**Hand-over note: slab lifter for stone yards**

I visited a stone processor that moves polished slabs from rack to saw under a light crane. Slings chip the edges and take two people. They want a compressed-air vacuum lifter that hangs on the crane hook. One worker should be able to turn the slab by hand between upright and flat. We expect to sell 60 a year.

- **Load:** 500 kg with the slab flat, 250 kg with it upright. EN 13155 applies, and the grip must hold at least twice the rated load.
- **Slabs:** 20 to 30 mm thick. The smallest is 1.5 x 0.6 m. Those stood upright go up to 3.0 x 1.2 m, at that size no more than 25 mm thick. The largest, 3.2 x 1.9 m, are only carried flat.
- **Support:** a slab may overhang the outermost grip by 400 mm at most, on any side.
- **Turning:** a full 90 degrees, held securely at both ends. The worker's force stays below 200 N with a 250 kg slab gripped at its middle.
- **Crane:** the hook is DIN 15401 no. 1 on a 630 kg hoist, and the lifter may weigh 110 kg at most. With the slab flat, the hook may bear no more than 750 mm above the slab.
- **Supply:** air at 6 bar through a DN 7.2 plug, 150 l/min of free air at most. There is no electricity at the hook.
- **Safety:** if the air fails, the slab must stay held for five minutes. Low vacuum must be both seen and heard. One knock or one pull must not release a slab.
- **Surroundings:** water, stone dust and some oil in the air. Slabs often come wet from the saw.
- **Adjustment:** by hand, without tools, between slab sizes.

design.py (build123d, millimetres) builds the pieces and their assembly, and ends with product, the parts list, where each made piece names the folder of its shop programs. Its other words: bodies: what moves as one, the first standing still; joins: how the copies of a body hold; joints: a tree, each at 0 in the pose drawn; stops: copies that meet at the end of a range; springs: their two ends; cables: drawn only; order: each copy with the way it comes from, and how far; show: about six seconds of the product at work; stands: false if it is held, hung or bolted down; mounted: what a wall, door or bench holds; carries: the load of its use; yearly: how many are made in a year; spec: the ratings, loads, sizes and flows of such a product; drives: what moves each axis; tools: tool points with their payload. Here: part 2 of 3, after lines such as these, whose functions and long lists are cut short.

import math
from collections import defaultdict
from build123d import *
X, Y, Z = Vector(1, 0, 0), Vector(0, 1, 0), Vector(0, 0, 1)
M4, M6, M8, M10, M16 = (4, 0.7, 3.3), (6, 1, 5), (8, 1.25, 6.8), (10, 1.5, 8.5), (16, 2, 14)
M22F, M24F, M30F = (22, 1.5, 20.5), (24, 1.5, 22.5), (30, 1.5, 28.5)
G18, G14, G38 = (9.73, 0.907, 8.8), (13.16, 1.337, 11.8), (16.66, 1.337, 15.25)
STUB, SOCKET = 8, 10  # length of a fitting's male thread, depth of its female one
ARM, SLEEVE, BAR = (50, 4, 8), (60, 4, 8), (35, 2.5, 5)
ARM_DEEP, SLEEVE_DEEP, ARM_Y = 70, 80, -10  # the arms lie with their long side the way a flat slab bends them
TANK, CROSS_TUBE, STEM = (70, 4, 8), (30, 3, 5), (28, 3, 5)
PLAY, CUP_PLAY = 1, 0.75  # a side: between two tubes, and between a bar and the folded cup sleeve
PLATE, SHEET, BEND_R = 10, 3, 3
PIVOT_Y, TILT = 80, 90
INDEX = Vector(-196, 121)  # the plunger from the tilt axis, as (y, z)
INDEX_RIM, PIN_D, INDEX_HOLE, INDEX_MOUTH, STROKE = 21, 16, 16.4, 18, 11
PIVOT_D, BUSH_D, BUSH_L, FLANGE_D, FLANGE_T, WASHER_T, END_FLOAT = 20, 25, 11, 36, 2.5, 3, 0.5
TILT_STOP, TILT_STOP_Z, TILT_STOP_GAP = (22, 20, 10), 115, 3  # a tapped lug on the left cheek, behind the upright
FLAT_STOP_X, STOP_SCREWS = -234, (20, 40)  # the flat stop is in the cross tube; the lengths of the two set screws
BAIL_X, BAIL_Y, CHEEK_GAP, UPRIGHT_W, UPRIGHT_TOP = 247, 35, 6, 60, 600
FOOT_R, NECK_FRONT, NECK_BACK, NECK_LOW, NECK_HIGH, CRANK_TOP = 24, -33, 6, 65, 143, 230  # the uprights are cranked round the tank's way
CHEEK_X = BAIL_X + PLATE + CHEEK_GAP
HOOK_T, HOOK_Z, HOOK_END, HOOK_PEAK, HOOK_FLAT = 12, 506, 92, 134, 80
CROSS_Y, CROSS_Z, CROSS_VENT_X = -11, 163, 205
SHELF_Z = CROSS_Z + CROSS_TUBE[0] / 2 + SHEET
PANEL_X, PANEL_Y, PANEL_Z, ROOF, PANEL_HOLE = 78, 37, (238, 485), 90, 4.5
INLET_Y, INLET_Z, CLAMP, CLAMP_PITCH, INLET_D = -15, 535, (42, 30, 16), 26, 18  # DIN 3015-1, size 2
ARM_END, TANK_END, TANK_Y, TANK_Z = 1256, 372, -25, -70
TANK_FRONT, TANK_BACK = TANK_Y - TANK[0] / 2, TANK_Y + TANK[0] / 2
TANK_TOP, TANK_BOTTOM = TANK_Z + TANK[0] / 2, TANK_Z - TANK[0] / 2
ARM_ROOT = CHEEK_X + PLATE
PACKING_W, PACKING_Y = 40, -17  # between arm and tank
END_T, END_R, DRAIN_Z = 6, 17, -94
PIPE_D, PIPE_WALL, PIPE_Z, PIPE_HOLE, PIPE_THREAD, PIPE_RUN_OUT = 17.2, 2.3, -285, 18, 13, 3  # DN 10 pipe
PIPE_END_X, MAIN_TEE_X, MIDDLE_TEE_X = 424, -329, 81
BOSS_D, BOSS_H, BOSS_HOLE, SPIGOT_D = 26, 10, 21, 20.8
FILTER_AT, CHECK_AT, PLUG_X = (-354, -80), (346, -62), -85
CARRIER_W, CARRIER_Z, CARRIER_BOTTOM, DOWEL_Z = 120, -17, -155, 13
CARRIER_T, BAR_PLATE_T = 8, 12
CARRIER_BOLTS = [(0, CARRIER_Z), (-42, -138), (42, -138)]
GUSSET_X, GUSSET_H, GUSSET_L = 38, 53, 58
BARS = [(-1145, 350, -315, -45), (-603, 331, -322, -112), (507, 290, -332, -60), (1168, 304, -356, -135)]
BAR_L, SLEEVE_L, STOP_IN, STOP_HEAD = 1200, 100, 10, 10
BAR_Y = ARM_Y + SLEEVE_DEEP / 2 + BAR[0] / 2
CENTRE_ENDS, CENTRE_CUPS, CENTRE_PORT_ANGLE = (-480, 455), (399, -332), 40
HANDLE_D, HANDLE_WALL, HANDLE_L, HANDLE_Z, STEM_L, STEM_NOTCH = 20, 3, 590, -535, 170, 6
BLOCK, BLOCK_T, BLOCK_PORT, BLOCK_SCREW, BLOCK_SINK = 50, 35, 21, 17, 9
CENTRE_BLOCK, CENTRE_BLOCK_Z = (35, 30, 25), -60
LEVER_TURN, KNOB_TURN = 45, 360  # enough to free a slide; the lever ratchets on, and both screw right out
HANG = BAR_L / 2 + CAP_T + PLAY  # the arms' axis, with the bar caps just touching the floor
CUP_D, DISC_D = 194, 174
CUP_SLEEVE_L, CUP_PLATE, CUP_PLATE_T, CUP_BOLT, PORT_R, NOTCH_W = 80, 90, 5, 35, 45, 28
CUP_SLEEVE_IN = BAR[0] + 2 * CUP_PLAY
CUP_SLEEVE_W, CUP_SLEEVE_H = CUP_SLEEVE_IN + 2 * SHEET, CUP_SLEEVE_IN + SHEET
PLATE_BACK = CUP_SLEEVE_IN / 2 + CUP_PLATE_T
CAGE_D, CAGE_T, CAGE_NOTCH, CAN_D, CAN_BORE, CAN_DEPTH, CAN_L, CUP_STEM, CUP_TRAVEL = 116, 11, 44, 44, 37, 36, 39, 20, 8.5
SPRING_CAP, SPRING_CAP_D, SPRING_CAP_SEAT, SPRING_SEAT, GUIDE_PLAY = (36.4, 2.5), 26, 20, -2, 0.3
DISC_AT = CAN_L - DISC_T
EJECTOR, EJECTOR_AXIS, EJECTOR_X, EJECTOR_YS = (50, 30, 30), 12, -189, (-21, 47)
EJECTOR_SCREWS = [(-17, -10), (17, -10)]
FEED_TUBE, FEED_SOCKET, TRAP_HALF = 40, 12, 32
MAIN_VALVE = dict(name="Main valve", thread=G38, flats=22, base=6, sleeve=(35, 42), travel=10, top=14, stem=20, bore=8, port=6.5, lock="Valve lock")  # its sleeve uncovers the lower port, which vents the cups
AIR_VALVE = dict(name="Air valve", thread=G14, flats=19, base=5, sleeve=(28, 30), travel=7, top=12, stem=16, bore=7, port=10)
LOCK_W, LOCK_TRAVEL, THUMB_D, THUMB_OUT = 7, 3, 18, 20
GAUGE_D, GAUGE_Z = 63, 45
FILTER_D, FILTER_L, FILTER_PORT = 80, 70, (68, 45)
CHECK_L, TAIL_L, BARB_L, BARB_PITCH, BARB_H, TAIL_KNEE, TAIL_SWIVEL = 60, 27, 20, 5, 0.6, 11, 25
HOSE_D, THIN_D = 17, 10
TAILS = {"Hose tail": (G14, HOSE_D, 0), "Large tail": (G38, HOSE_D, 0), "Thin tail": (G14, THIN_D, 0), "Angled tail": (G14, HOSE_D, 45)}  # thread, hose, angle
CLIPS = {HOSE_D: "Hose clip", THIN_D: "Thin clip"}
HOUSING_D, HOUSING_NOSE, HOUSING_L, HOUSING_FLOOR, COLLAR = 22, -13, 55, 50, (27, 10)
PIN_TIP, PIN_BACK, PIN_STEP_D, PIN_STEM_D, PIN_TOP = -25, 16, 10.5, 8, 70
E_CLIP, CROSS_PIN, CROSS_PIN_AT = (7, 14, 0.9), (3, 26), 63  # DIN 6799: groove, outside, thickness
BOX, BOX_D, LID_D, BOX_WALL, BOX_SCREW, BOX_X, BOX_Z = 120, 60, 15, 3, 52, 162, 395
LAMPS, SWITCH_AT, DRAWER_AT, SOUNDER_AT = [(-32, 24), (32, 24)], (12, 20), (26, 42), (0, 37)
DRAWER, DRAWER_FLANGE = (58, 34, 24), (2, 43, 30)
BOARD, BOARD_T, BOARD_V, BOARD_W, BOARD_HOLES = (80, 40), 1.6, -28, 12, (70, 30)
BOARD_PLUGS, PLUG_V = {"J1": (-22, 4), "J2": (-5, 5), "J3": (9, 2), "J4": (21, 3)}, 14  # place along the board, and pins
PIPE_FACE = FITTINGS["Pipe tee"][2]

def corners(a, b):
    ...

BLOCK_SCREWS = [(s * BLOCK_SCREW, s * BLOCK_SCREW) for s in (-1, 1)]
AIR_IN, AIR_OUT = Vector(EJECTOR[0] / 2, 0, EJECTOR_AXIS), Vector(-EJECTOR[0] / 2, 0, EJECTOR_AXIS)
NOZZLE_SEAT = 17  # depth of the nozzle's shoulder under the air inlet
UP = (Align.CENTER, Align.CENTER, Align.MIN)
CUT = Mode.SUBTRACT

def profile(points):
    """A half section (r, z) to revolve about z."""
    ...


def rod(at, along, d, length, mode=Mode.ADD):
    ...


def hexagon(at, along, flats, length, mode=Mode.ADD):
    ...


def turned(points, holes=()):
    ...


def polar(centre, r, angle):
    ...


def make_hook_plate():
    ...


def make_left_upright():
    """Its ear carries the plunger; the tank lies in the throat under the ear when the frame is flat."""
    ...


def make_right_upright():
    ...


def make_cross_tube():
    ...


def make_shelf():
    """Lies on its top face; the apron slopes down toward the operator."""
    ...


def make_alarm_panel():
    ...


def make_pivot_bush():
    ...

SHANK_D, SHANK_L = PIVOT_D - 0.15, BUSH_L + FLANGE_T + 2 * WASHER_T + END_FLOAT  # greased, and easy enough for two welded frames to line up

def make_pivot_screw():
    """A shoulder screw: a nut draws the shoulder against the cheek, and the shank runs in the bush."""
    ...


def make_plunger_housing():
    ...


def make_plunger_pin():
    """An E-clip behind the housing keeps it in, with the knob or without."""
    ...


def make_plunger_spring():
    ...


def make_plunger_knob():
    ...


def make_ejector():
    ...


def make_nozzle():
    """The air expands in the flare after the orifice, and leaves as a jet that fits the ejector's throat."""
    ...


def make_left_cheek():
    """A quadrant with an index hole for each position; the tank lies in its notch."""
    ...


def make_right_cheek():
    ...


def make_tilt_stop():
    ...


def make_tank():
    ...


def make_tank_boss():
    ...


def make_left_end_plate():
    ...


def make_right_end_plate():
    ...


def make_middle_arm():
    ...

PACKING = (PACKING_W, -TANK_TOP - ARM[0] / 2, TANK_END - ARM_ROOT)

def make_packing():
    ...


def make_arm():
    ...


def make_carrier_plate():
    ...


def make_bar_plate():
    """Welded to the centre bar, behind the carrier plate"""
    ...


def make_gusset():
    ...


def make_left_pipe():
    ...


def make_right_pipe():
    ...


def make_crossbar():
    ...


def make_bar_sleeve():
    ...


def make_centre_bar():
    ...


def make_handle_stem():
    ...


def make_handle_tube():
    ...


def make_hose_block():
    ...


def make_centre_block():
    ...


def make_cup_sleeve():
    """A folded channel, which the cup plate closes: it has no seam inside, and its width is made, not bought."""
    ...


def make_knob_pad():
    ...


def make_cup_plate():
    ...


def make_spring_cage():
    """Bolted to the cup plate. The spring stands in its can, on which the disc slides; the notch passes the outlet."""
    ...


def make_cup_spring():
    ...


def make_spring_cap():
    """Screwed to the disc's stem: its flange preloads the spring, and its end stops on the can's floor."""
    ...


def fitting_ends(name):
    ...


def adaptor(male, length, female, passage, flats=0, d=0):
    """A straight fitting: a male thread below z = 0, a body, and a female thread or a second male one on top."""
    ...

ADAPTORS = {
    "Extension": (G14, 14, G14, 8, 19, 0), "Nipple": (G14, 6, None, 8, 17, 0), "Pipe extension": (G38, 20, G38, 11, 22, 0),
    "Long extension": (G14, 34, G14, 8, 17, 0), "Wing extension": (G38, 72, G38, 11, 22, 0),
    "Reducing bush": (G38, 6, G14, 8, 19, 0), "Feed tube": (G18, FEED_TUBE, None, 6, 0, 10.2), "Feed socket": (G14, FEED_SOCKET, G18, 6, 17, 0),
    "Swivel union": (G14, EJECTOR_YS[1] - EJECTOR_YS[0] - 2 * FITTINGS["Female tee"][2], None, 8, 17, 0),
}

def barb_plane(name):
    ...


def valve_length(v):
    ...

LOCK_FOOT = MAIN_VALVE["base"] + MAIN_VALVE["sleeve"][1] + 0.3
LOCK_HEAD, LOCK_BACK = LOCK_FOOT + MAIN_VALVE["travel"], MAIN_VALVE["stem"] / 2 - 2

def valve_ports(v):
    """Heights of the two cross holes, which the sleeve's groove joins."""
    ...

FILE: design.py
def make_valve_sleeve(v):
    (d, length), (low, high), r, z = v["sleeve"], valve_ports(v), v["stem"] / 2 + 0.02, v["base"]
    a, b, top = low - 0.35 * v["bore"], high + 0.35 * v["bore"], z + length
    return turned([(r, z), (d / 2 - 1, z), (d / 2, z + 1), (d / 2, z + 0.3 * length), (d / 2 - 1, z + 0.35 * length), (d / 2 - 1, top - 0.35 * length), (d / 2, top - 0.3 * length),
                   (d / 2, top - 1), (d / 2 - 1, top), (r, top), (r, b), (r + 2, b), (r + 2, a), (r, a)])


def make_valve_lock():
    """A sprung key that bars the sleeve until a thumb presses its pad, which stands beyond the sleeve's stroke"""
    nose, top = LOCK_BACK + LOCK_TRAVEL + 1.3, LOCK_HEAD + 2.2
    with BuildPart() as part:
        with BuildSketch(Plane.XZ):
            Polygon((LOCK_BACK, LOCK_FOOT), (nose, LOCK_FOOT), (nose, LOCK_HEAD), (THUMB_OUT + 2, LOCK_HEAD), (THUMB_OUT + 2, top), (LOCK_BACK, top), align=None)
        extrude(amount=LOCK_W / 2, both=True)
        rod((THUMB_OUT, 0, LOCK_HEAD + 0.5 + THUMB_D / 2), X, THUMB_D, 3)
    return part.part


def make_check_valve():
    """Opens toward the ejectors; its poppet, and the strainer that guards the seat, are left undrawn"""
    with BuildPart() as part:
        add(adaptor(G38, CHECK_L, G38, 10, d=20))
        hexagon((0, 0, 0), Z, 22, 8)
        revolve(profile([(9, 14), (11, 14), (13.5, 18), (13.5, 46), (11, 50), (9, 50)]), Axis.Z)
    return part.part


def make_coupling():
    """Takes a European DN 7.2 air plug."""
    with BuildPart() as part:
        hexagon((0, 0, 0), Z, 22, 14)
        revolve(profile([(0, -STUB), (G14[0] / 2, -STUB), (G14[0] / 2, 1), (10, 1), (10, 28), (12.5, 28), (12.5, 40), (11.5, 42), (12.5, 44), (12.5, 54), (10, 56), (0, 56)]), Axis.Z)
        rod((0, 0, 56), -Z, 12, 20, CUT)
        rod((0, 0, -STUB), Z, 7.2, 60, CUT)
    return part.part


def make_silencer():
    return turned([(3, -STUB), (G18[0] / 2, -STUB), (G18[0] / 2, 0), (8, 0), (8, 24), (6, 27), (0, 27), (0, 23), (3, 23)])


def make_gauge_case():
    centre = Vector(0, 0, GAUGE_Z)
    with BuildPart() as part:
        Box(14, 14, GAUGE_Z - GAUGE_D / 2 + 2, align=UP)
        rod((0, 0, 0), -Z, G14[0], STUB)
        rod(centre - X * 10, X, GAUGE_D - 2, 24)
        rod(centre + X * 12, X, GAUGE_D + 1, 8)
        chamfer(part.edges().group_by(Axis.X)[-1], 1.5)
        rod(centre + X * 12, X, GAUGE_D - 7, 8, CUT)
        rod((0, 0, -STUB), Z, 3, 16, CUT)
    return part.part


def make_gauge_dial():
    with BuildPart() as part:
        rod((12, 0, GAUGE_Z), X, GAUGE_D - 7, 1)
        with BuildSketch(Plane((13, 0, GAUGE_Z), Y, X)):
            with PolarLocations(23, 11, -45, 270, endpoint=True):
                Rectangle(6, 1)
        extrude(amount=-0.4, mode=CUT)
        rod((12, 0, GAUGE_Z), X, 2, 1, CUT)
    return part.part


def make_gauge_needle():
    with BuildPart() as part:
        with BuildSketch(Plane((13, 0, GAUGE_Z), Y, X).rotated((-45, 0, 0))):
            Polygon((-9, -2), (24, -0.5), (24, 0.5), (-9, 2), align=None)
            Circle(3)
        extrude(amount=1.5)
        rod((12, 0, GAUGE_Z), X, 2, 2)
    return part.part


def make_gauge_glass():
    with BuildPart() as part:
        rod((17, 0, GAUGE_Z), X, GAUGE_D - 7, 2)
    return part.part


def make_filter_lid():
    r = FILTER_D / 2
    return turned([(5.5, -STUB), (G38[0] / 2, -STUB), (G38[0] / 2, 0), (13, 0), (13, 6), (r, 8), (r + 4, 12), (r + 4, 22), (r, 22), (r, 14), (5.5, 14)])


def make_filter_can():
    r, (far, high) = FILTER_D / 2, FILTER_PORT
    with BuildPart() as part:
        rod((0, 0, 14), Z, FILTER_D, FILTER_L - 14)
        fillet(part.edges().group_by(Axis.Z)[-1], 9)
        rod((0, 0, high), X, 24, far)
        hexagon((far, 0, high), -X, 24, 8)
        revolve(profile([(0, 14), (r - 1.5, 14), (r - 1.5, FILTER_L - 9), (r - 9, FILTER_L - 1.5), (0, FILTER_L - 1.5)]), Axis.Z, mode=CUT)
        rod((0, 0, high), X, 11, far, CUT)
        rod((far, 0, high), -X, G38[0], SOCKET, CUT)
    return part.part


def make_filter_element():
    """Pleated mesh, which water does not blind"""
    with BuildPart() as part:
        with BuildSketch(Plane.XY.offset(14)):
            Polygon(*[polar((0, 0), 29 - 5 * (k % 2), 9 * k) for k in range(40)], align=None)
            Circle(15, mode=CUT)
        extrude(amount=FILTER_L - 15.5)
    return part.part


def make_filter_clip():
    """A toggle clip that draws the can onto the lid."""
    r = FILTER_D / 2
    with BuildPart() as part:
        with BuildSketch(Plane.YZ):
            Polygon((r, 58), (r, 28), (r + 4, 24), (r + 4, 12), (r + 7, 12), (r + 16, 30), (r + 14, 56), (r + 4, 70), (r + 1, 70), align=None)
        extrude(amount=6, both=True)
        with Locations((0, r + 14, 40)):
            Box(7, 16, 44, mode=CUT)
    return part.part


def make_trap_head():
    """Its origin is the face of the first port; the bowl hangs toward +x."""
    centre = Vector(0, 0, TRAP_HALF)
    with BuildPart() as part:
        rod(centre - X * 15, X, 44, 30)
        fillet(part.edges().group_by(Axis.X)[0], 4)
        rod(centre + X * 12, X, 50, 20)
        rod((0, 0, 0), Z, 26, 2 * TRAP_HALF)
        rod(centre + X * 22, X, 38, 10, CUT)
        for face, way, off in ((0, Z, TRAP_HALF), (2 * TRAP_HALF, -Z, TRAP_HALF + 13)):
            rod((0, 0, face), way, G14[0], SOCKET, CUT)
            rod((0, 0, face), way, 8, abs(off - face) + 2, CUT)
            rod((-2, 0, off), X, 7, 26, CUT)
    return part.part


def make_trap_bowl():
    with BuildPart() as part:
        revolve(profile([(19, 22), (19, 45), (16, 68), (8, 78), (3, 82), (0, 82), (0, 78), (6.5, 75.5), (13.7, 67), (16.5, 45), (16.5, 22)]), Axis.Z)
    return part.part


def make_trap_screen():
    return turned([(6, 22), (8, 22), (8, 64), (0, 64), (0, 62), (6, 62)])


# ---------------------------------------------------------------- bought: alarm parts
def box_shell(depth, floor_at, room_at):
    with BuildPart() as part:
        with BuildSketch():
            RectangleRounded(BOX, BOX, 6)
        extrude(amount=depth)
        chamfer(part.edges().group_by(Axis.Z)[floor_at], 1)
        with BuildSketch(Plane.XY.offset(room_at)):
            Rectangle(BOX - 2 * BOX_WALL, BOX - 2 * BOX_WALL)
            with Locations(*corners(BOX_SCREW + 2, BOX_SCREW + 2)):
                RectangleRounded(16, 16, 6, mode=CUT)
        extrude(amount=depth - BOX_WALL, mode=CUT)
    return part.part


def make_alarm_box():
    with BuildPart() as part:
        add(box_shell(BOX_D, 0, BOX_WALL))
        for u, v in corners(BOX_SCREW, BOX_SCREW):
            rod((u, v, 0), Z, M4[0], 10, CUT)
            rod((u, v, BOX_D), -Z, M4[0], 12, CUT)
        for u, v in corners(BOARD_HOLES[0] / 2, BOARD_HOLES[1] / 2):
            rod((u, BOARD_V + v, BOX_WALL), Z, 7, BOARD_W - BOX_WALL)
            rod((u, BOARD_V + v, BOARD_W), -Z, 2.2, BOARD_W - BOX_WALL, CUT)
        rod((-BOX / 2, *SWITCH_AT), X, 13.5, BOX_WALL, CUT)
        with Locations((BOX / 2, *DRAWER_AT)):
            Box(2 * BOX_WALL, DRAWER[1] + 0.2, DRAWER[2] + 0.2, mode=CUT)
        rod((SOUNDER_AT[0], -BOX / 2, SOUNDER_AT[1]), Y, M30F[0] + 0.4, BOX_WALL, CUT)
    return part.part


def make_alarm_lid():
    with BuildPart() as part:
        add(box_shell(LID_D, -1, 0))
        with Locations(*[(u, v, LID_D) for u, v in corners(BOX_SCREW, BOX_SCREW)]):
            CounterBoreHole(2.25, 4.4, 4, LID_D)
        with Locations(*LAMPS):
            Cylinder(22.3 / 2, LID_D, align=UP, mode=CUT)  # IEC 60947-5-1 mounting hole
    return part.part


LAMP_BACK = 14


def make_lamp():
    return turned([(0, -LAMP_BACK), (11, -LAMP_BACK), (11, 0), (14.5, 0), (14.5, 4), (13.5, 9), (10, 11.5), (0, 12.5)])


SWITCH_L = 36


def make_vacuum_switch():
    with BuildPart() as part:
        hexagon((0, 0, 0), Z, 22, 8)
        rod((0, 0, 8), Z, 21, SWITCH_L - 14)
        rod((0, 0, 0), -Z, G14[0], STUB + BOX_WALL)
        rod((0, 0, -STUB - BOX_WALL), Z, 3, 16, CUT)
        with Locations((0, 0, SWITCH_L - 6)):
            Box(12, 7, 6, align=UP)
    return part.part


# The battery drawer, along its way out from the face of the box's wall
BATTERY, POLE_L, POLE_PITCH = (48.5, 26.5, 17.5), 3, 12.7  # IEC 6LR61
POLES = [(POLE_PITCH / 2, 5.8), (-POLE_PITCH / 2, 8.4)]
HOLDER_WALL, CONTACT_T, CONTACT_PIN = 1.8, 0.6, (2, 5)
HOLDER_FLOOR, TRAY = HOLDER_WALL - DRAWER[0], (DRAWER[1] - 4, DRAWER[2] - 4)
POLE_TIP = HOLDER_FLOOR + CONTACT_T
ALONG = (Align.MIN, Align.CENTER, Align.CENTER)


def make_battery():
    with BuildPart() as part:
        with Locations((POLE_TIP + POLE_L, 0)):
            Box(BATTERY[0] - POLE_L, *BATTERY[1:], align=ALONG)
        fillet(part.edges().filter_by(Axis.X), 2)
        for y, d in POLES:
            rod((POLE_TIP, y, 0), X, d, POLE_L)
    return part.part


def make_battery_holder():
    """Snaps into the box's wall."""
    with BuildPart() as part:
        with Locations((-DRAWER[0], 0)):
            Box(*DRAWER, align=ALONG)
        Box(*DRAWER_FLANGE, align=ALONG)
        with BuildSketch(Plane.XZ):
            Polygon((-BOX_WALL, -DRAWER[2] / 2 - 0.5), (-BOX_WALL, DRAWER[2] / 2 + 0.5), (-BOX_WALL - 4, DRAWER[2] / 2), (-BOX_WALL - 4, -DRAWER[2] / 2), align=None)
        extrude(amount=4, both=True)
        with Locations((HOLDER_FLOOR, 0)):
            Box(DRAWER[0] + DRAWER_FLANGE[0], TRAY[0] + 0.4, TRAY[1] + 0.4, align=ALONG, mode=CUT)
        for y, _ in POLES:
            rod((HOLDER_FLOOR, y, 0), -X, CONTACT_PIN[0], HOLDER_WALL, CUT)
    return part.part


def make_battery_drawer():
    """A fingernail under its lip draws it out; the slots in its end take the poles one way round only."""
    end = POLE_TIP + POLE_L
    with BuildPart() as part:
        with Locations((end - 1.5, 0)):
            Box(DRAWER_FLANGE[0] - end + 1.5, *TRAY, align=ALONG)
        with Locations((DRAWER_FLANGE[0], 0)):
            Box(2.5, DRAWER[1], DRAWER[2] - 2, align=ALONG)
        with Locations((DRAWER_FLANGE[0], -DRAWER[1] / 2)):
            Box(1.2, 3, 12, align=ALONG, mode=CUT)
        with Locations((end, 0, TRAY[1] / 2)):
            Box(BATTERY[0] - POLE_L, BATTERY[1] + 0.4, BATTERY[2] + TRAY[1], align=ALONG, mode=CUT)
        for y, d in POLES:
            with Locations((POLE_TIP, y, TRAY[1] / 2)):
                Box(POLE_L, d + 0.4, d + 0.4 + TRAY[1], align=ALONG, mode=CUT)
    return part.part


def make_battery_contact():
    """Its spring is left undrawn"""
    with BuildPart() as part:
        rod((HOLDER_FLOOR, 0, 0), X, 8, CONTACT_T + 0.04)
        rod((HOLDER_FLOOR, 0, 0), -X, *CONTACT_PIN)
    return part.part


PLUG_H, PLUG_PITCH = 10, 2.5  # JST XH
SOCKET_NAMES = {2: "Board socket", 3: "Board socket 3P", 4: "Board socket 4P", 5: "Board socket 5P"}
PLUG_NAMES = {2: "Wire plug", 3: "Wire plug 3P", 4: "Wire plug 4P", 5: "Wire plug 5P"}


def pin_place(plug, number):
    middle, pins = BOARD_PLUGS[plug]
    return middle + (number - (pins + 1) / 2) * PLUG_PITCH


def make_board_socket(pins):
    with BuildPart() as part:
        Box(pins * PLUG_PITCH + 2.4, 5.8, 7, align=UP)
        with Locations((0, 0, 2)):
            Box(pins * PLUG_PITCH + 0.8, 4.2, 5, align=UP, mode=CUT)
    return part.part


def make_wire_plug(pins):
    with BuildPart() as part:
        Box(pins * PLUG_PITCH + 0.84, 4.24, PLUG_H - 2, align=UP)
    return part.part


SOUNDER_L = 20


def make_sounder():
    """A panel piezo whose mouth is outside the box"""
    r = M30F[0] / 2
    return turned([(0, -SOUNDER_L), (r, -SOUNDER_L), (r, 0), (r + 3, 0), (r + 2, 2), (4, 2), (4, -4), (0, -4)])


# ---------------------------------------------------------------- where each copy sits, and the step that puts it there
PLACES, BODIES = defaultdict(list), defaultdict(list, bail=[])
JOINS, JOINTS, STOPS, SPRINGS, CABLES, ORDER = [], [], [], [], [], []


def world(point):
    return [round(v, 3) for v in Vector(point) + Z * HANG]


def way(vector):
    return [round(v, 4) for v in vector]


def frame(at, z=Z, x=None):
    return Location(Plane(at, x if x is not None else (X if abs(z.X) < 0.7 else Y), z))


def place(piece, body, at):
    PLACES[piece].append(Pos(0, 0, HANG) * at)
    BODIES[body].append(f"{piece}-{len(PLACES[piece])}")
    return BODIES[body][-1]


def put(steps, names, side=None, travel=0, **more):
    names = [names] if isinstance(names, str) else list(names)
    steps.append({"put": names, **({"from": way(side), "travel": travel} if side is not None else {}), **more})
    return names[0]


def group(steps, name, inner, side=None, travel=0, **more):
    steps.append({"group": name, "steps": inner})
    put(steps, "@" + name, side, travel, **more)


def fit(steps, piece, body, at, out, side=None, travel=20):
    """Sets a piece with its z along out, and brings it in from there."""
    return put(steps, place(piece, body, frame(at, out, side)), out, travel)


def weld(name, *others):
    JOINS.extend([name, other, "weld"] for other in others)  # MAG fillet welds
    return name


def screw_in(steps, piece, body, mouth, side=None):
    """Screws a fitting to a mouth (point, outward way), and gives its own mouths."""
    at, out = mouth
    name = fit(steps, piece, body, at, out, side)
    if piece in ADAPTORS:
        return at + out * ADAPTORS[piece][1], out
    if piece in TAILS:
        barb = Plane(frame(at, out, side) * barb_plane(piece).location)
        JOINS.append([fit(steps, CLIPS[TAILS[piece][1]], body, barb.origin, barb.z_dir, barb.x_dir), name, "crimp"])
        return barb.origin + barb.z_dir * TAIL_L, barb.z_dir, body
    plane, (centre, ends) = Plane(frame(at, out, side)), fitting_ends(piece)
    mouths = [(plane.from_local_coords(centre + w * far), plane.from_local_coords(w) - plane.origin) for w, far, _ in ends[1:]]
    return mouths if len(mouths) > 1 else mouths[0]


def joint(name, kind, on, moves, at, axis, span, **more):
    JOINTS.append({"name": name, "type": kind, "on": on, "moves": moves, "at": world(at), "axis": way(axis), "range": [round(v, 2) for v in span], **more})


def stop(name, at, *between):
    STOPS.append({"joint": name, "at": round(at, 2), "between": list(between)})


def lay(d, start, through, end, finish="black rubber", over=BARB_L):
    """A hose or lead from one end (point, outward way, body) to the other; each half moves with its end. A hose runs on over its tails' barbs."""
    points = [start[0], *map(Vector, through), end[0]]
    ways = [start[1], *((b - p).normalized() + (p - a).normalized() for a, p, b in zip(points, points[1:], points[2:])), -end[1]]
    if over:
        points, ways = [start[0] - start[1] * over, *points, end[0] - end[1] * over], [ways[0], *ways, ways[-1]]
    CABLES.append({"d": d, "finish": finish, "through": [[start[2] if k < len(points) / 2 else end[2], world(p), way(w.normalized())] for k, (p, w) in enumerate(zip(points, ways))]})


def gauge(steps, body, mouth):
    case, dial, needle, glass = [place(f"Gauge {part}", body, frame(mouth[0], Z, -Y)) for part in ("case", "dial", "needle", "glass")]
    JOINS.extend([[dial, case, "press"], [needle, dial, "press"], [glass, case, "crimp"]])  # the needle turns on a movement that is left undrawn
    put(steps, [case, dial, needle, glass], Z, 20)


def sleeve_valve(steps, name, body, mouth, v, button=X):
    at, out = mouth
    kind, spot = v["name"], frame(at, out, button)
    parts = [place(f"{kind} body", body, spot), place(f"{kind} sleeve", name, spot)]
    first = {}
    if "lock" in v:
        parts.append(place(v["lock"], f"{name} lock", spot))
        joint(f"{name} lock", "slide", body, f"{name} lock", at + out * LOCK_HEAD, -button, (0, LOCK_TRAVEL), holds_by=[parts[2], parts[0]])  # held out by its own spring
        first = {"after": {f"{name} lock": LOCK_TRAVEL}}
    put(steps, parts, out, 20)
    joint(name, "slide", body, name, at, out, (0, v["travel"]), holds_by=parts[1::-1], **first)  # by the friction of its O-rings
    return at + out * valve_length(v), out


# Bail: welded on a bar through both bush seats
steps = []
left_upright = put(steps, place("Left upright", "bail", frame((-BAIL_X - PLATE, PIVOT_Y, 0), X, Y)))
hook_plate = put(steps, place("Hook plate", "bail", frame((0, BAIL_Y + HOOK_T / 2, HOOK_Z), -Y, X)), X, 30)
cross_tube = put(steps, place("Cross tube", "bail", frame((0, CROSS_Y, CROSS_Z), X, Y)), X, 30)
right_upright = put(steps, place("Right upright", "bail", frame((BAIL_X, PIVOT_Y, 0), X, Y)), X, 30)
weld(hook_plate, left_upright, right_upright)
weld(cross_tube, left_upright, right_upright)
weld(put(steps, place("Shelf", "bail", frame((0, 0, SHELF_Z), -Z, X)), Z, 60), cross_tube, left_upright)
weld(put(steps, place("Alarm panel", "bail", frame((BOX_X, PANEL_Y, BOX_Z), -Y, X)), -Y, 60), right_upright)
for side, upright in ((-X, left_upright), (X, right_upright)):
    JOINS.append([fit(steps, "Pivot bush", "bail", side * (BAIL_X + PLATE) + Y * PIVOT_Y, side), upright, "press"])
group(ORDER, "bail", steps)


def in_box(u, v, w):
    return Vector(BOX_X + u, PANEL_Y - SHEET - w, BOX_Z + v)


# Alarm
steps = []
alarm_box = put(steps, place("Alarm box", "bail", frame(in_box(0, 0, 0), -Y, X)))
put(steps, place("Vacuum switch", "bail", frame(in_box(BOX_WALL - BOX / 2, *SWITCH_AT), X, Z)), path=[[15, 0, 0], [0, -70, 0]])
sense_in = screw_in(steps, "Thin tail", "bail", screw_in(steps, "Female elbow", "bail", (in_box(-BOX / 2, *SWITCH_AT), -X), -Z))
at, inner = frame(in_box(BOX / 2, *DRAWER_AT), -Y, X), []
contacts = [place("Battery contact", "bail", at * Pos(0, y)) for y, _ in POLES]
holder = put(steps, [place("Battery holder", "bail", at)] + contacts, X, DRAWER[0] + 5)
JOINS.extend([[holder, alarm_box, "snap"]] + [[contact, holder, "press"] for contact in contacts])
drawer = put(inner, place("Battery drawer", "battery drawer", at))
put(inner, place("Battery", "battery drawer", at), -Y, 25)
group(steps, "battery", inner, X, DRAWER[0] + 5)
joint("battery drawer", "slide", "bail", "battery drawer", in_box(BOX / 2, *DRAWER_AT), X, (0, DRAWER[0]), comes_out=True, holds_by=[drawer, holder])  # by its catch
inner, BOARD_TOP = [], BOARD_W + BOARD_T
board = put(inner, place("Alarm board", "bail", frame(in_box(0, BOARD_V, BOARD_W), -Y, X)))
SOCKETS = [fit(inner, SOCKET_NAMES[pins], "bail", in_box(u, BOARD_V + PLUG_V, BOARD_TOP), -Y, X) for u, pins in BOARD_PLUGS.values()]
JOINS.extend([socket, board, "solder"] for socket in SOCKETS)
group(steps, "board", inner, -Y, 70)
put(steps, [place("Board screw", "bail", frame(in_box(u, BOARD_V + v, BOARD_TOP), -Y)) for u, v in corners(BOARD_HOLES[0] / 2, BOARD_HOLES[1] / 2)], -Y, 70)
SOUNDER_SEAT = in_box(SOUNDER_AT[0], -BOX / 2, SOUNDER_AT[1])
fit(steps, "Sounder", "bail", SOUNDER_SEAT, -Z, travel=25)
put(steps, place("Sounder nut", "bail", frame(SOUNDER_SEAT + Z * BOX_WALL, Z)), path=[[0, 0, SOUNDER_L], [0, -60, 0]])
for (u, pins), socket in zip(BOARD_PLUGS.values(), SOCKETS):
    JOINS.append([fit(steps, PLUG_NAMES[pins], "bail", in_box(u, BOARD_V + PLUG_V, BOARD_TOP + 2), -Y, X, 70), socket, "press"])  # the plug's friction lock
inner, LID_FACE = [], BOX_D + LID_D
put(inner, place("Alarm lid", "bail", frame(in_box(0, 0, BOX_D), -Y, X)))
for (u, v), colour in zip(LAMPS, ("Red", "Green")):
    fit(inner, f"{colour} lamp", "bail", in_box(u, v, LID_FACE), -Y, travel=40)
    fit(inner, "Lamp nut", "bail", in_box(u, v, LID_FACE - BOX_WALL), Y, travel=40)
group(steps, "lid", inner, -Y, 40)
put(steps, [place("Lid screw", "bail", frame(in_box(u, v, LID_FACE - 4), -Y)) for u, v in corners(BOX_SCREW, BOX_SCREW)], -Y, 30)
group(ORDER, "alarm", steps, -Y, 120)
put(ORDER, [place("Box screw", "bail", frame(in_box(u, v, -SHEET), Y)) for u, v in corners(BOX_SCREW, BOX_SCREW)], Y, 15)

# Tilting frame: cheeks, tank and arms are one weldment, made on a bar through both pivot holes. The tank is tapped and blown clean before its ends are closed.
steps, ARMS, PACKINGS, CHEEKS = [], {}, {}, []
tank = put(steps, place("Tank", "frame", frame((0, TANK_Y, TANK_Z), X, Y)))
TANK_MOUTHS = [(Vector(x, TANK_FRONT - BOSS_H, z), -Y) for x, z in (FILTER_AT, CHECK_AT)] + [(Vector(PLUG_X, TANK_Y, TANK_TOP + BOSS_H), Z)]
for at, out in TANK_MOUTHS:
    weld(fit(steps, "Tank boss", "frame", at - out * BOSS_H, out), tank)
for s, hand in ((-1, "Left"), (1, "Right")):
    side = X * s
    cheek = weld(put(steps, place(f"{hand} cheek", "frame", frame((s * (CHEEK_X + PLATE / 2) - PLATE / 2, PIVOT_Y, 0), X, Y)), -Y, 200), tank)
    CHEEKS.append(cheek)
    weld(put(steps, place(f"{hand} end plate", "frame", frame((s * (TANK_END + END_T / 2) - END_T / 2, TANK_Y, 0), X, Y)), side, 20), tank)
    PACKINGS[s] = weld(put(steps, place("Packing", "frame", frame((s * ARM_ROOT, PACKING_Y, TANK_TOP + PACKING[1] / 2), side, Y)), Z, 20), tank)
    ARMS[s] = weld(fit(steps, "Arm", "frame", side * ARM_ROOT + Y * ARM_Y, side, -Y, 120), cheek, PACKINGS[s])
carrier = weld(put(steps, place("Carrier plate", "frame", frame((0, TANK_BACK + CARRIER_T, 0), -Y, X)), Y, 20), tank)
for s in (-1, 1):
    weld(put(steps, place("Gusset", "frame", frame((s * GUSSET_X - PLATE / 2, TANK_BACK, TANK_TOP), X, Y)), Z, 80), tank, carrier)
weld(put(steps, place("Middle arm", "frame", frame((-END_T / 2, TANK_Y, 0), X, Y)), -Z, 60), tank)
UPRIGHT_STOP = Vector(-BAIL_X - PLATE / 2, PIVOT_Y + NECK_BACK, TILT_STOP_Z)
weld(fit(steps, "Tilt stop", "frame", UPRIGHT_STOP + Y * TILT_STOP_GAP, Y, X), CHEEKS[0])
group(ORDER, "frame", steps, Y, 320)

# Pivots: two washers locate the frame at the left bush, beside the index; the right bush floats 3 mm each way, for the weldments' widths
at = Vector(-CHEEK_X, PIVOT_Y, 0)
put(ORDER, place("Thrust washer", "frame", frame(at, X)), Y, 50)
fit(ORDER, "Thrust washer", "frame", at + X * (SHANK_L - WASHER_T), X)
for side in (-X, X):
    at = side * ARM_ROOT + Y * PIVOT_Y
    fit(ORDER, "Pivot screw", "frame", at - side * (PLATE + SHANK_L), -side, travel=65)
    fit(ORDER, "Pivot washer", "frame", at, side, travel=30)
    fit(ORDER, "Pivot nut", "frame", at + side * WASHER_T, side, Z, 30)

# Index plunger: spring and pin go into the housing, the knob is pinned on, and the housing goes into the ear with threadlocker
steps, INDEX_AT = [], Vector(-BAIL_X, PIVOT_Y + INDEX.X, INDEX.Y)
housing = put(steps, place("Plunger housing", "bail", frame(INDEX_AT, X)))
spring = put(steps, place("Plunger spring", "bail", frame(INDEX_AT + X * PIN_BACK, X)), -X, 70)
SPRINGS.append({"copy": spring, "from": ["plunger", world(INDEX_AT + X * PIN_BACK)], "to": ["bail", world(INDEX_AT + X * HOUSING_FLOOR)]})
pin = put(steps, place("Plunger pin", "plunger", frame(INDEX_AT, X)), -X, 90)
e_clip = put(steps, place("E-clip", "plunger", frame(INDEX_AT + X * HOUSING_L, X)), -Y, 20)
pull_knob = fit(steps, "Plunger knob", "plunger", INDEX_AT, X, travel=60)
cross_pin = fit(steps, "Cross pin", "plunger", INDEX_AT + X * CROSS_PIN_AT, -Y, travel=30)
JOINS.extend([cross_pin, part, "press"] for part in (pin, pull_knob))
group(ORDER, "plunger", steps, X, 30)
joint("index", "slide", "bail", "plunger", INDEX_AT, X, (0, STROKE))
stop("index", 0, e_clip, housing)
stop("index", STROKE, pin, housing)

# Each tilt stop is screwed up to the part it meets, the left upright or the tank, while the plunger sits in its hole, and locked: the pin then drops in at the stop
upright_stop = fit(ORDER, "Upright stop screw", "frame", UPRIGHT_STOP + Y * STOP_SCREWS[0], Y, travel=25)
fit(ORDER, "Stop nut", "frame", UPRIGHT_STOP + Y * (TILT_STOP_GAP + TILT_STOP[2]), Y, Z)
flat_stop = fit(ORDER, "Flat stop screw", "bail", (FLAT_STOP_X, CROSS_Y, PIVOT_Y - TANK_FRONT + STOP_SCREWS[1]), Z, travel=45)
put(ORDER, place("Stop nut", "bail", frame((FLAT_STOP_X, CROSS_Y, CROSS_Z - CROSS_TUBE[0] / 2), -Z)), path=[[0, 0, -15], [0, 150, 0]])
joint("tilt", "hinge", "bail", "frame", Y * PIVOT_Y, -X, (0, TILT), after={"index": STROKE}, holds_by=[pin, CHEEKS[0]])
stop("tilt", 0, upright_stop, left_upright)
stop("tilt", TILT, tank, flat_stop)

CUPS = {}


def cup_pad(name, at, side, outlet):
    """The cup with its outlet and its spring holder; at: the back of the cup plate."""
    steps, body, back = [], f"{name} pad", at + Y * DISC_AT
    disc = put(steps, place("Cup disc", body, frame(back, Y, side)))
    rubber = fit(steps, "Cup rubber", body, back, Y, side, 30)
    JOINS.append([rubber, disc, "overmould"])
    mouth = (back + side * PORT_R, -Y)
    if outlet == "sideways":
        mouth = screw_in(steps, "Long elbow", body, mouth, side.rotate(Axis.Y, CENTRE_PORT_ANGLE))
    if outlet != "angled":
        mouth = screw_in(steps, "Extension", body, mouth)
    mouth = screw_in(steps, "Long extension", body, mouth)
    cage = put(steps, place("Spring cage", name, frame(at, Y, side)), -Y, 90)
    spring = put(steps, place("Cup spring", name, frame(at + Y * SPRING_SEAT, Y)), -Y, 45)
    cap = put(steps, place("Spring cap", body, frame(at, Y)), -Y, 35)
    fit(steps, "Spring screw", body, at + Y * SPRING_CAP_SEAT, -Y, travel=40)
    SPRINGS.append({"copy": spring, "from": [body, world(at + Y * SPRING_SEAT)], "to": [name, world(at + Y * CAN_DEPTH)]})
    joint(body, "slide", name, body, back, Y, (0, CUP_TRAVEL))
    stop(body, 0, disc, cage)
    stop(body, CUP_TRAVEL, cap, cage)
    return steps, rubber, mouth


def cup(name, on, bar, x, z, s, outlet):
    """A cup on its holder. s: the side of its port; the knob on the other side draws the sleeve against the bar."""
    inner, side = [], X * s
    at = Vector(x - s * CUP_PLAY, BAR_Y, z)
    sleeve = put(inner, place("Cup sleeve", name, frame(at - Y * CUP_SLEEVE_W / 2, Y, Z * s)))
    weld(fit(inner, "Knob pad", name, at - side * CUP_SLEEVE_W / 2, -side), sleeve)
    weld(fit(inner, "Cup plate", name, at + Y * CUP_SLEEVE_IN / 2, Y, side), sleeve)
    pad, rubber, mouth = cup_pad(name, at + Y * PLATE_BACK, side, outlet)
    group(inner, f"{name} pad", pad, Y, 70)
    put(inner, [place("Cup bolt", name, frame(at + Vector(u, CUP_SLEEVE_IN / 2, v), -Y)) for u, v in corners(CUP_BOLT, CUP_BOLT)], -Y, 25)
    if outlet == "angled":  # leads the hose down, past the tank's end plate and behind the wing extension
        tail = screw_in(inner, "Angled tail", f"{name} pad", mouth, -Z.rotate(Axis.Y, s * TAIL_SWIVEL))
    else:
        tail = screw_in(inner, "Hose tail", f"{name} pad", mouth)
    tip = Vector(x, BAR_Y, z) - side * BAR[0] / 2
    knob = fit(inner, "Star knob", f"{name} knob", tip, -side)
    joint(f"{name} knob", "screw", name, f"{name} knob", tip, -side, (0, KNOB_TURN), pitch=M8[1])
    CUPS[name] = dict(sleeve=sleeve, rubber=rubber, tail=tail, knob=knob, at=at, on=on, bar=bar)
    return inner


def cup_slide(name, low, high):
    """low, high: the height at which the sleeve's end is stopped, and what stops it."""
    c = CUPS[name]
    span = (low[0] + CUP_SLEEVE_L / 2 - c["at"].Z, high[0] - CUP_SLEEVE_L / 2 - c["at"].Z)
    joint(name, "slide", c["on"], name, c["at"], Z, span, after={f"{name} knob": KNOB_TURN}, holds_by=[c["knob"], c["bar"]])
    stop(name, span[0], c["sleeve"], low[1])
    stop(name, span[1], c["sleeve"], high[1])


# Centre bar, bolted to the carrier plate, with the tilting handle in its foot; carrier, cup, spring and stop screws take threadlocker
steps, BAR_FRONT = [], BAR_Y - BAR[0] / 2
centre_bar = put(steps, place("Centre bar", "frame", Pos(0, BAR_Y, 0)))
bar_plate = weld(fit(steps, "Bar plate", "frame", Y * BAR_FRONT, -Y, X), centre_bar)
weld(fit(steps, "Centre block", "frame", (0, BAR_Y + BAR[0] / 2, CENTRE_BLOCK_Z), Y, X), centre_bar)
JOINS.append([fit(steps, "Dowel", "frame", (0, BAR_FRONT - 3, DOWEL_Z), -Y), bar_plate, "press"])
group(steps, "upper centre cup", cup("upper centre cup", "frame", centre_bar, 0, CENTRE_CUPS[0], 1, "sideways"), Z, 150)

group(steps, "lower centre cup", cup("lower centre cup", "frame", centre_bar, 0, CENTRE_CUPS[1], -1, "sideways"), -Z, 240)
inner = []
stem = put(inner, place("Handle stem", "frame", Pos(0, BAR_Y - PLAY, HANDLE_Z)))
handle_tube = weld(put(inner, place("Handle tube", "frame", frame((0, BAR_Y - PLAY, HANDLE_Z), X)), -Z, 20), stem)
for side in (-X, X):
    JOINS.append([fit(inner, "Handle cap", "frame", side * HANDLE_L / 2 + Vector(0, BAR_Y - PLAY, HANDLE_Z), side, travel=30), handle_tube, "press"])
group(steps, "handle", inner, -Z, STEM_L)
ends = [(z, fit(steps, "Stop screw", "frame", (0, BAR_FRONT, z), -Y, travel=45)) for z in (CENTRE_ENDS[0] + STOP_IN, CENTRE_ENDS[1] - STOP_IN)]
cup_slide("lower centre cup", (ends[0][0] + STOP_HEAD / 2, ends[0][1]), (CARRIER_BOTTOM, bar_plate))
cup_slide("upper centre cup", (CARRIER_Z + CARRIER_W / 2, bar_plate), (ends[1][0] - STOP_HEAD / 2, ends[1][1]))
at = Vector(0, BAR_Y + (BAR[0] + CENTRE_BLOCK[2]) / 2, CENTRE_BLOCK_Z)
to_lower_centre = screw_in(steps, "Hose tail", "frame", (at - X * CENTRE_BLOCK[0] / 2, -X))
up, down = screw_in(steps, "Branch tee", "frame", (at + X * CENTRE_BLOCK[0] / 2, X), Z)
to_upper_centre = screw_in(steps, "Hose tail", "frame", up)
centre_feed = screw_in(steps, "Hose tail", "frame", screw_in(steps, "Elbow", "frame", down, X.rotate(Axis.Z, -30)))
group(ORDER, "centre bar", steps, Y, 120)
for x, z in CARRIER_BOLTS:
    fit(ORDER, "Carrier washer", "frame", (x, TANK_BACK, z), -Y)
    fit(ORDER, "Carrier bolt", "frame", (x, TANK_BACK - 2, z), -Y, travel=30)

# Crossbars; each hangs on the top of its arm, and the lever below draws it tight there
BAR_NAMES, BAR_PARTS = ["left outer", "left inner", "right inner", "right outer"], {}
SLEEVE_LAP = (CUP_SLEEVE_W - BAR[0]) / 2  # a cup's sleeve stands so far in front of the bar, and meets the corner of the bar's sleeve
SLEEVE_REACH = SLEEVE[0] / 2 - SLEEVE[2] + math.sqrt(SLEEVE[2] ** 2 - (SLEEVE[2] - SLEEVE_LAP) ** 2)
for k in (1, 2, 0, 3):
    (x, upper_z, lower_z, bearing), name, steps = BARS[k], BAR_NAMES[k], []
    body, s, at = f"{name} bar", 1 if x > 0 else -1, Vector(x, 0, -PLAY)
    sleeve = put(steps, place("Bar sleeve", body, frame(at + Y * ARM_Y, X, Y)))
    bar = weld(put(steps, place("Crossbar", body, Pos(at + Y * BAR_Y)), Y, 20), sleeve)
    weld(fit(steps, "Bar nut", body, at + Y * ARM_Y - Z * SLEEVE[0] / 2, -Z), sleeve)
    for level, z, end in (("upper", upper_z, Z), ("lower", lower_z, -Z)):
        holder = f"{name} {level} cup"
        group(steps, holder, cup(holder, body, bar, x, z, -s, "angled" if "inner lower" in holder else "straight"), end, 400)
        JOINS.append([fit(steps, "Bar cap", body, at + Y * BAR_Y + end * BAR_L / 2, end), bar, "press"])
        screw = fit(steps, "Stop screw", body, at + Y * BAR_FRONT + end * (BAR_L / 2 - STOP_IN), -Y, travel=45)
        cup_slide(holder, *sorted([(at.Z + end.Z * SLEEVE_REACH, sleeve), (at.Z + end.Z * (BAR_L / 2 - STOP_IN - STOP_HEAD / 2), screw)]))
    inner, face = [], at + Y * (ARM_Y - SLEEVE_DEEP / 2)
    put(inner, place("Hose block", body, frame(face, -Y, X)))
    top, bottom, inboard, outboard = [(face - Y * BLOCK_PORT + w * BLOCK / 2, w) for w in (Z, -Z, -X * s, X * s)]
    tails = {"lower": screw_in(inner, "Hose tail", body, bottom), "feed": screw_in(inner, "Hose tail", body, screw_in(inner, "Elbow", body, inboard, -Y))}
    if "inner" in name:
        mouths = screw_in(inner, "Corner elbow", body, outboard, Z if s > 0 else -Y)
        gauge(inner, body, top)
        tails["upper"], tails["link"] = [screw_in(inner, "Hose tail", body, m) for m in mouths[::s]]
    else:
        tails["upper"] = screw_in(inner, "Hose tail", body, top)
        fit(inner, "Plug", body, *outboard)
    group(steps, f"{name} block", inner, -Y, 40)
    put(steps, [place("Block screw", body, frame(face + Vector(u, BLOCK_SINK - BLOCK_T, v), -Y)) for u, v in BLOCK_SCREWS], -Y, 40)
    group(ORDER, body, steps, X * s, ARM_END - abs(x) + 120)
    tip = Vector(x, ARM_Y, -ARM[0] / 2)
    lever = fit(ORDER, "Clamp lever", f"{name} lever", tip, -Z, X.rotate(Axis.Z, bearing))
    joint(f"{name} lever", "screw", body, f"{name} lever", tip, -Z, (0, LEVER_TURN), pitch=M10[1])
    BAR_PARTS[name] = dict(sleeve=sleeve, lever=lever, x=abs(x), **tails)

for s, hand in ((-1, "left"), (1, "right")):
    inner, outer = BAR_PARTS[f"{hand} inner"], BAR_PARTS[f"{hand} outer"]
    at = Vector(s * (ARM_END - STOP_IN), ARM_Y, 0)
    screw = fit(ORDER, "Arm stop screw", "frame", at - Y * ARM_DEEP / 2, -Y, Z, 90)
    fit(ORDER, "Arm stop nut", "frame", at + Y * ARM_DEEP / 2, Y, Z)
    offset, level = min((abs(CUPS[f"{hand} inner {n} cup"]["at"].Z - CUPS[f"{hand} outer {n} cup"]["at"].Z), n) for n in ("upper", "lower"))
    lips = [CUPS[f"{hand} {n} {level} cup"]["rubber"] for n in ("inner", "outer")]
    pitch, nearest, farthest = math.sqrt(CUP_D ** 2 - offset ** 2), TANK_END + SLEEVE_L / 2, ARM_END - STOP_IN - STOP_HEAD / 2 - SLEEVE_L / 2
    free = {f"{hand} {n} lever": LEVER_TURN for n in ("inner", "outer")}
    for name, part, low, high, aside in (
            (f"{hand} inner", inner, (nearest, inner["sleeve"], PACKINGS[s]), (farthest - pitch, *lips), {f"{hand} outer bar": farthest - outer["x"]}),
            (f"{hand} outer", outer, (nearest + pitch, *lips), (farthest, outer["sleeve"], screw), {f"{hand} inner bar": nearest - inner["x"]})):
        low, high = [(end[0] - part["x"], *end[1:]) for end in (low, high)]
        joint(f"{name} bar", "slide", "frame", f"{name} bar", X * s * part["x"], X * s, (low[0], high[0]), after={**free, **aside}, holds_by=[part["lever"], ARMS[s]])
        stop(f"{name} bar", *low)
        stop(f"{name} bar", *high)

# Vacuum main: a running nipple is locked in the left end plate, and the rest is screwed on from there
PIPE_AT = Vector(0, TANK_Y, PIPE_Z)
put(ORDER, place("Running nipple", "frame", frame(PIPE_AT + X * (PIPE_FACE - STUB - PIPE_END_X), X)), -X, 70)
fit(ORDER, "Back nut", "frame", PIPE_AT - X * (TANK_END + END_T), -X, travel=45)
fit(ORDER, "Back nut", "frame", PIPE_AT - X * TANK_END, X, travel=45)
left_riser = screw_in(ORDER, "Pipe elbow", "frame", (PIPE_AT + X * (PIPE_FACE - PIPE_END_X), -X), Z)
main_riser, run = screw_in(ORDER, "Pipe tee", "frame", (PIPE_AT + X * (MAIN_TEE_X - PIPE_FACE), X), Z)
fit(ORDER, "Left pipe", "frame", run[0] - X * STUB, X, travel=720)
middle_riser, run = screw_in(ORDER, "Pipe tee", "frame", (PIPE_AT + X * (MIDDLE_TEE_X - PIPE_FACE), X), Z)
fit(ORDER, "Right pipe", "frame", run[0] - X * STUB, X, travel=320)
right_riser = screw_in(ORDER, "Pipe elbow", "frame", (PIPE_AT + X * (PIPE_END_X - PIPE_FACE), X), Z)
left_out = screw_in(ORDER, "Large tail", "frame", screw_in(ORDER, "Wing extension", "frame", left_riser))
right_out = screw_in(ORDER, "Large tail", "frame", screw_in(ORDER, "Wing extension", "frame", right_riser))
main_top = sleeve_valve(ORDER, "main valve", "frame", screw_in(ORDER, "Pipe extension", "frame", main_riser), MAIN_VALVE)
main_in = screw_in(ORDER, "Large tail", "frame", screw_in(ORDER, "Street elbow", "frame", main_top, -Y))
branch, top = screw_in(ORDER, "Street tee", "frame", middle_riser, X)
gauge(ORDER, "frame", screw_in(ORDER, "Reducing bush", "frame", top))
up, run = screw_in(ORDER, "Street tee", "frame", branch, Z)
centre_out = screw_in(ORDER, "Large tail", "frame", up)
sense_out = screw_in(ORDER, "Thin tail", "frame", screw_in(ORDER, "Reducing bush", "frame", screw_in(ORDER, "Street elbow", "frame", run, Z)))

# On the tank: filter, non-return valve, cleaning plug and drain
at = TANK_MOUTHS[0][0]
put(ORDER, [place(f"Filter {part}", "frame", frame(at, -Y, -X)) for part in ("lid", "can", "element")] + [place("Filter clip", "frame", frame(at, -Y, side)) for side in (X, -X)], -Y, 20)
filter_out = screw_in(ORDER, "Large tail", "frame", screw_in(ORDER, "Street elbow", "frame", (at - Vector(*FILTER_PORT, 0), -X), -Z))
at, out = screw_in(ORDER, "Street elbow", "frame", TANK_MOUTHS[1], Z)
fit(ORDER, "Check valve", "frame", at, out)
tank_in = screw_in(ORDER, "Large tail", "frame", (at + out * CHECK_L, out))
fit(ORDER, "Cleaning plug", "frame", *TANK_MOUTHS[2])
fit(ORDER, "Plug", "frame", (TANK_END + END_T, TANK_Y, DRAIN_Z), X)

# Two ejectors side by side, joined by swivel fittings; the air crosses to the rear one short of the upper centre cup's knob
halves = []
for y, across, feed in zip(EJECTOR_YS, (Y, -Y), ("Female tee", "Female elbow")):
    steps, at = [], Vector(EJECTOR_X, y, SHELF_Z)
    ejector = put(steps, place("Ejector", "bail", Pos(at)))
    JOINS.append([fit(steps, "Nozzle", "bail", at + AIR_IN - X * NOZZLE_SEAT, X, travel=30), ejector, "press"])
    fit(steps, "Silencer", "bail", at + AIR_OUT, -X)
    end = screw_in(steps, "Feed tube", "bail", (at + AIR_IN, X))[0] + X * FEED_SOCKET
    put(steps, place("Feed socket", "bail", frame(end, -X)), X, 20)
    halves.append((steps, screw_in(steps, feed, "bail", (end, X), across), screw_in(steps, "Long elbow", "bail", (at + Z * EJECTOR[2], Z), across)))
steps, (branch, run), suction_mouth = halves[0]
screw_in(steps, "Swivel union", "bail", branch)
suction_mouth = screw_in(steps, "Swivel tee", "bail", suction_mouth, Z)[0]
group(steps, "rear ejector", halves[1][0], Y, 20)
ejector_in = screw_in(steps, "Thin tail", "bail", screw_in(steps, "Elbow", "bail", run, Z))
at, _ = screw_in(steps, "Nipple", "bail", screw_in(steps, "Long elbow", "bail", screw_in(steps, "Extension", "bail", suction_mouth), X))
put(steps, [place("Trap head", "bail", frame(at, X, -Z))] + [place(f"Trap {part}", "bail", frame(at + X * TRAP_HALF, -Z)) for part in ("bowl", "screen")], X, 20)
trap_in = screw_in(steps, "Hose tail", "bail", screw_in(steps, "Elbow", "bail", (at + X * 2 * TRAP_HALF, X), -Z))
group(ORDER, "ejectors", steps, path=[[0, 0, 5], [0, -200, 0]])
put(ORDER, [place("Ejector screw", "bail", frame((EJECTOR_X + u, y + v, SHELF_Z - SHEET), -Z)) for y in EJECTOR_YS for u, v in EJECTOR_SCREWS], path=[[0, 0, -45], [0, 150, 0]])

# Air inlet: coupling and shut-off valve in a pipe clamp
steps, at, INLET_L = [], Vector(CLAMP[2] - BAIL_X, INLET_Y, INLET_Z), CLAMP[1] + 4
inlet = put(steps, place("Inlet socket", "bail", Pos(at - Z * INLET_L / 2)))
fit(steps, "Coupling", "bail", at + Z * INLET_L / 2, Z)
inlet_out = screw_in(steps, "Thin tail", "bail", sleeve_valve(steps, "air valve", "bail", (at - Z * INLET_L / 2, -Z), AIR_VALVE))
JOINS.append([put(ORDER, place("Clamp half", "bail", frame(at, -X, Y)), X, 30), inlet, "clamp"])
group(ORDER, "inlet", steps, X, 30)
JOINS.append([fit(ORDER, "Clamp half", "bail", at, X, Y), inlet, "clamp"])
fit(ORDER, "Clamp cover", "bail", at + X * CLAMP[2], X, Y)
put(ORDER, [place("Clamp bolt", "bail", frame(at + Vector(CLAMP[2] + 3, s * CLAMP_PITCH / 2, 0), X)) for s in (-1, 1)], X, 55)

# The suction hose is tied to the cross tube
for x in (-4, 138):
    JOINS.append([put(ORDER, place("Cable tie", "bail", frame((x, CROSS_Y, CROSS_Z), X, Y)), in_place="tied"), cross_tube, "tie"])

# Hoses: wire-reinforced 10 x 17 and braided 6 x 10, each long enough for the whole range of the joints that it crosses.
# Air: coupling, air valve, ejectors. Vacuum: cups, blocks, main pipe, main valve, filter, tank, non-return valve, trap, ejectors.
CUP_HOSES = {
    "left outer upper": [(-1164, -82, 135), (-1186, -120, 186), (-1185, -152, 228), (-1162, -174, 293), (-1138, -142, 361), (-1113, -84, 374)],
    "left inner upper": [(-689, -95, 140), (-720, -126, 186), (-728, -150, 244), (-698, -164, 305), (-644, -150, 350), (-590, -90, 357)],
    "right inner upper": [(570, -126, 148), (570, -169, 216), (557, -192, 283), (518, -155, 341), (471, -63, 319)],
    "right outer upper": [(1167, -96, 129), (1171, -155, 195), (1159, -210, 278), (1144, -164, 340), (1125, -79, 337)],
    "left outer lower": [(-1148, -76, -112), (-1216, -108, -232), (-1235, -144, -306), (-1212, -165, -358), (-1164, -162, -381), (-1116, -132, -366), (-1099, -53, -325)],
    "left inner lower": [(-598, -85, -114), (-608, -137, -190), (-606, -197, -276), (-602, -193, -345), (-593, -150, -385), (-584, -85, -388), (-576, -15, -368)],
    "right inner lower": [(511, -81, -104), (532, -115, -174), (547, -153, -238), (545, -187, -309), (528, -178, -360), (505, -138, -392), (483, -75, -398), (476, -12, -380)],
    "right outer lower": [(1171, -78, -100), (1197, -116, -179), (1218, -165, -252), (1219, -189, -317), (1200, -180, -370), (1173, -145, -395), (1143, -95, -388), (1126, -38, -363)],
}
for name, through in CUP_HOSES.items():
    bar, _, level = name.rpartition(" ")
    lay(HOSE_D, BAR_PARTS[bar][level], through, CUPS[f"{name} cup"]["tail"])
lay(HOSE_D, BAR_PARTS["left outer"]["feed"], [(-1097, -175, -18), (-1090, -241, -58), (-1031, -295, -100), (-919, -320, -116), (-809, -310, -98), (-730, -256, -63), (-675, -180, -21)], BAR_PARTS["left inner"]["link"])
lay(HOSE_D, BAR_PARTS["right inner"]["link"], [(599, -187, -10), (686, -263, -34), (794, -306, -48), (902, -298, -50), (1015, -252, -32), (1095, -183, -10)], BAR_PARTS["right outer"]["feed"])
lay(HOSE_D, BAR_PARTS["left inner"]["feed"], [(-555, -178, 14), (-535, -290, 38), (-450, -318, 29), (-391, -224, -6), (-407, -104, -51), (-418, -46, -104)], left_out)
lay(HOSE_D, BAR_PARTS["right inner"]["feed"], [(445, -187, 4), (387, -290, -23), (314, -287, -90), (297, -198, -117), (363, -100, -89), (414, -53, -107)], right_out)
lay(HOSE_D, filter_out, [(-428, -130, -168), (-384, -143, -183), (-340, -120, -168)], main_in)
lay(HOSE_D, trap_in, [(-80, 13, 230), (-60, 13, 185), (-10, 13, 164), (40, 13, 163), (120, 13, 163), (160, 13, 165), (213, 5, 201), (257, -52, 240), (297, -121, 245), (339, -147, 224), (367, -143, 183), (369, -116, 127)], tank_in)
lay(HOSE_D, centre_out, [(131, -12, -144), (117, 27, -108)], centre_feed)
lay(HOSE_D, to_lower_centre, [(-126, 85, -78), (-200, 90, -137), (-212, 74, -188), (-177, 55, -234)], CUPS["lower centre cup"]["tail"])
lay(HOSE_D, CUPS["upper centre cup"]["tail"], [(145, 69, 287), (125, 85, 239), (62, 88, 218), (-11, 91, 219), (-71, 81, 198), (-88, 48, 162), (-52, 6, 124), (13, 10, 84), (53, 54, 38)], to_upper_centre)
lay(THIN_D, inlet_out, [(-229, -15, 388), (-211, -15, 350), (-176, -13, 338), (-121, -8, 346), (-73, -10, 336), (-46, -16, 305), (-53, -21, 266)], ejector_in)
lay(THIN_D, sense_in, [(88, 17, 280), (103, 22, 225), (136, 36, 181), (171, 36, 140), (195, 28, 85), (203, 25, 3), (192, 24, -92), (183, -10, -140)], sense_out)

# Electrics: one rail, 9 V from the 6LR61 battery through a 200 mA resettable fuse and a reverse diode, 50 mA at most; the wires are 0.25 mm2.
# No two of the keyed plugs have the same pin count, so each lead has one socket only:
# J1, 4 pins: the vacuum switch's contacts, which close at -0.7 bar (1, 2) and at -0.1 bar (3, 4). J2, 5 pins: the lid's red lamp (1, 2) and green lamp (4, 5).
# J3, 2 pins: the battery. J4, 3 pins: the sounder (1, 2).
# The -0.1 bar contact powers the board whenever the cups grip, so nothing is drawn between lifts and nothing can be left switched off.
# Q1 lights the green lamp while the -0.7 bar contact is closed and the battery gives over 7 V: 6 mA in all, or 80 hours of gripping.
# Otherwise U1 flashes the red lamp and the sounder through Q2, which also tries them at each lift while the vacuum builds up.
SWITCH_END = in_box(BOX_WALL - BOX / 2 + SWITCH_L, *SWITCH_AT)
LEADS = [  # plug and first pin, the way there, the end, its outward direction, and from the middle to each core; the lamps' loops let the lid be laid aside
    ("J1", 1, [(-24, -11, 34), (-16, -4, 34), (-9, 3, 27), (-13, 9, 20)], SWITCH_END - Z * 3, X, -Z * 1.4),
    ("J1", 3, [(-17, -12, 37), (-7, -4, 39), (-2, 8, 27), (-10, 15, 20)], SWITCH_END + Z * 3, X, -Z * 1.4),
    ("J2", 1, [(-9, -18, 40), (-18, -28, 53), (-40, -34, 52), (-50, -12, 46), (-46, 12, 42), (-35, 23, 47)], in_box(*LAMPS[0], LID_FACE - LAMP_BACK), Y, X * 4),
    ("J2", 4, [(0, -18, 42), (12, -28, 53), (36, -38, 54), (50, -28, 54), (47, -8, 55), (33, 8, 59), (32, 20, 55.5)], in_box(*LAMPS[1], LID_FACE - LAMP_BACK), Y, X * 4),
    ("J3", 1, [(8, -12, 38), (-2, -2, 48), (-14, 10, 48), (-19, 21, 44), (-12, 26, 42)], in_box(BOX / 2 + HOLDER_FLOOR - CONTACT_PIN[1], *DRAWER_AT), -X, -Z * POLE_PITCH / 2),
    ("J4", 1, [(18, -16, 33), (11, -22, 39), (2, -30, 38)], SOUNDER_SEAT + Z * SOUNDER_L, Z, X * 4),
]
for plug, first, through, end, out, spread in LEADS:
    for number, s, colour in ((first, -1, "red"), (first + 1, 1, "black")):
        start = in_box(pin_place(plug, number), BOARD_V + PLUG_V, BOARD_TOP + PLUG_H)
        lay(1.3, (start, -Y, "bail"), [in_box(*p) + X * s * PLUG_PITCH / 2 for p in through], (end + spread * s, out, "bail"), f"{colour} plastic", 0)


def copies(name, piece):
    return [at * piece for at in PLACES[name]]


if __name__ == "__main__":
    assembly = Compound(children=[
        *copies("Hook plate", make_hook_plate()),  # Hook plate
        *copies("Left upright", make_left_upright()),  # Left upright
        *copies("Right upright", make_right_upright()),  # Right upright
        *copies("Cross tube", make_cross_tube()),  # Cross tube
        *copies("Shelf", make_shelf()),  # Shelf
        *copies("Alarm panel", make_alarm_panel()),  # Alarm panel
        *copies("Pivot bush", make_pivot_bush()),  # Pivot bush
        *copies("Pivot screw", make_pivot_screw()),  # Pivot screw
        *copies("Plunger housing", make_plunger_housing()),  # Plunger housing
        *copies("Plunger pin", make_plunger_pin()),  # Plunger pin
        *copies("Plunger spring", make_plunger_spring()),  # Plunger spring
        *copies("Plunger knob", make_plunger_knob()),  # Plunger knob
        *copies("Ejector", make_ejector()),  # Ejector
        *copies("Nozzle", make_nozzle()),  # Nozzle
        *copies("Left cheek", make_left_cheek()),  # Left cheek
        *copies("Right cheek", make_right_cheek()),  # Right cheek
        *copies("Tilt stop", make_tilt_stop()),  # Tilt stop
        *copies("Tank", make_tank()),  # Tank
        *copies("Tank boss", make_tank_boss()),  # Tank boss
        *copies("Left end plate", make_left_end_plate()),  # Left end plate
        *copies("Right end plate", make_right_end_plate()),  # Right end plate
        *copies("Middle arm", make_middle_arm()),  # Middle arm
        *copies("Packing", make_packing()),  # Packing
        *copies("Arm", make_arm()),  # Arm
        *copies("Carrier plate", make_carrier_plate()),  # Carrier plate
        *copies("Bar plate", make_bar_plate()),  # Bar plate
        *copies("Gusset", make_gusset()),  # Gusset
        *copies("Left pipe", make_left_pipe()),  # Left pipe
        *copies("Right pipe", make_right_pipe()),  # Right pipe
        *copies("Crossbar", make_crossbar()),  # Crossbar
        *copies("Bar sleeve", make_bar_sleeve()),  # Bar sleeve
        *copies("Centre bar", make_centre_bar()),  # Centre bar
        *copies("Handle stem", make_handle_stem()),  # Handle stem
        *copies("Handle tube", make_handle_tube()),  # Handle tube
        *copies("Hose block", make_hose_block()),  # Hose block
        *copies("Centre block", make_centre_block()),  # Centre block
        *copies("Cup sleeve", make_cup_sleeve()),  # Cup sleeve
        *copies("Knob pad", make_knob_pad()),  # Knob pad
        *copies("Cup plate", make_cup_plate()),  # Cup plate
        *copies("Spring cage", make_spring_cage()),  # Spring cage
        *copies("Cup spring", make_cup_spring()),  # Cup spring
        *copies("Spring cap", make_spring_cap()),  # Spring cap
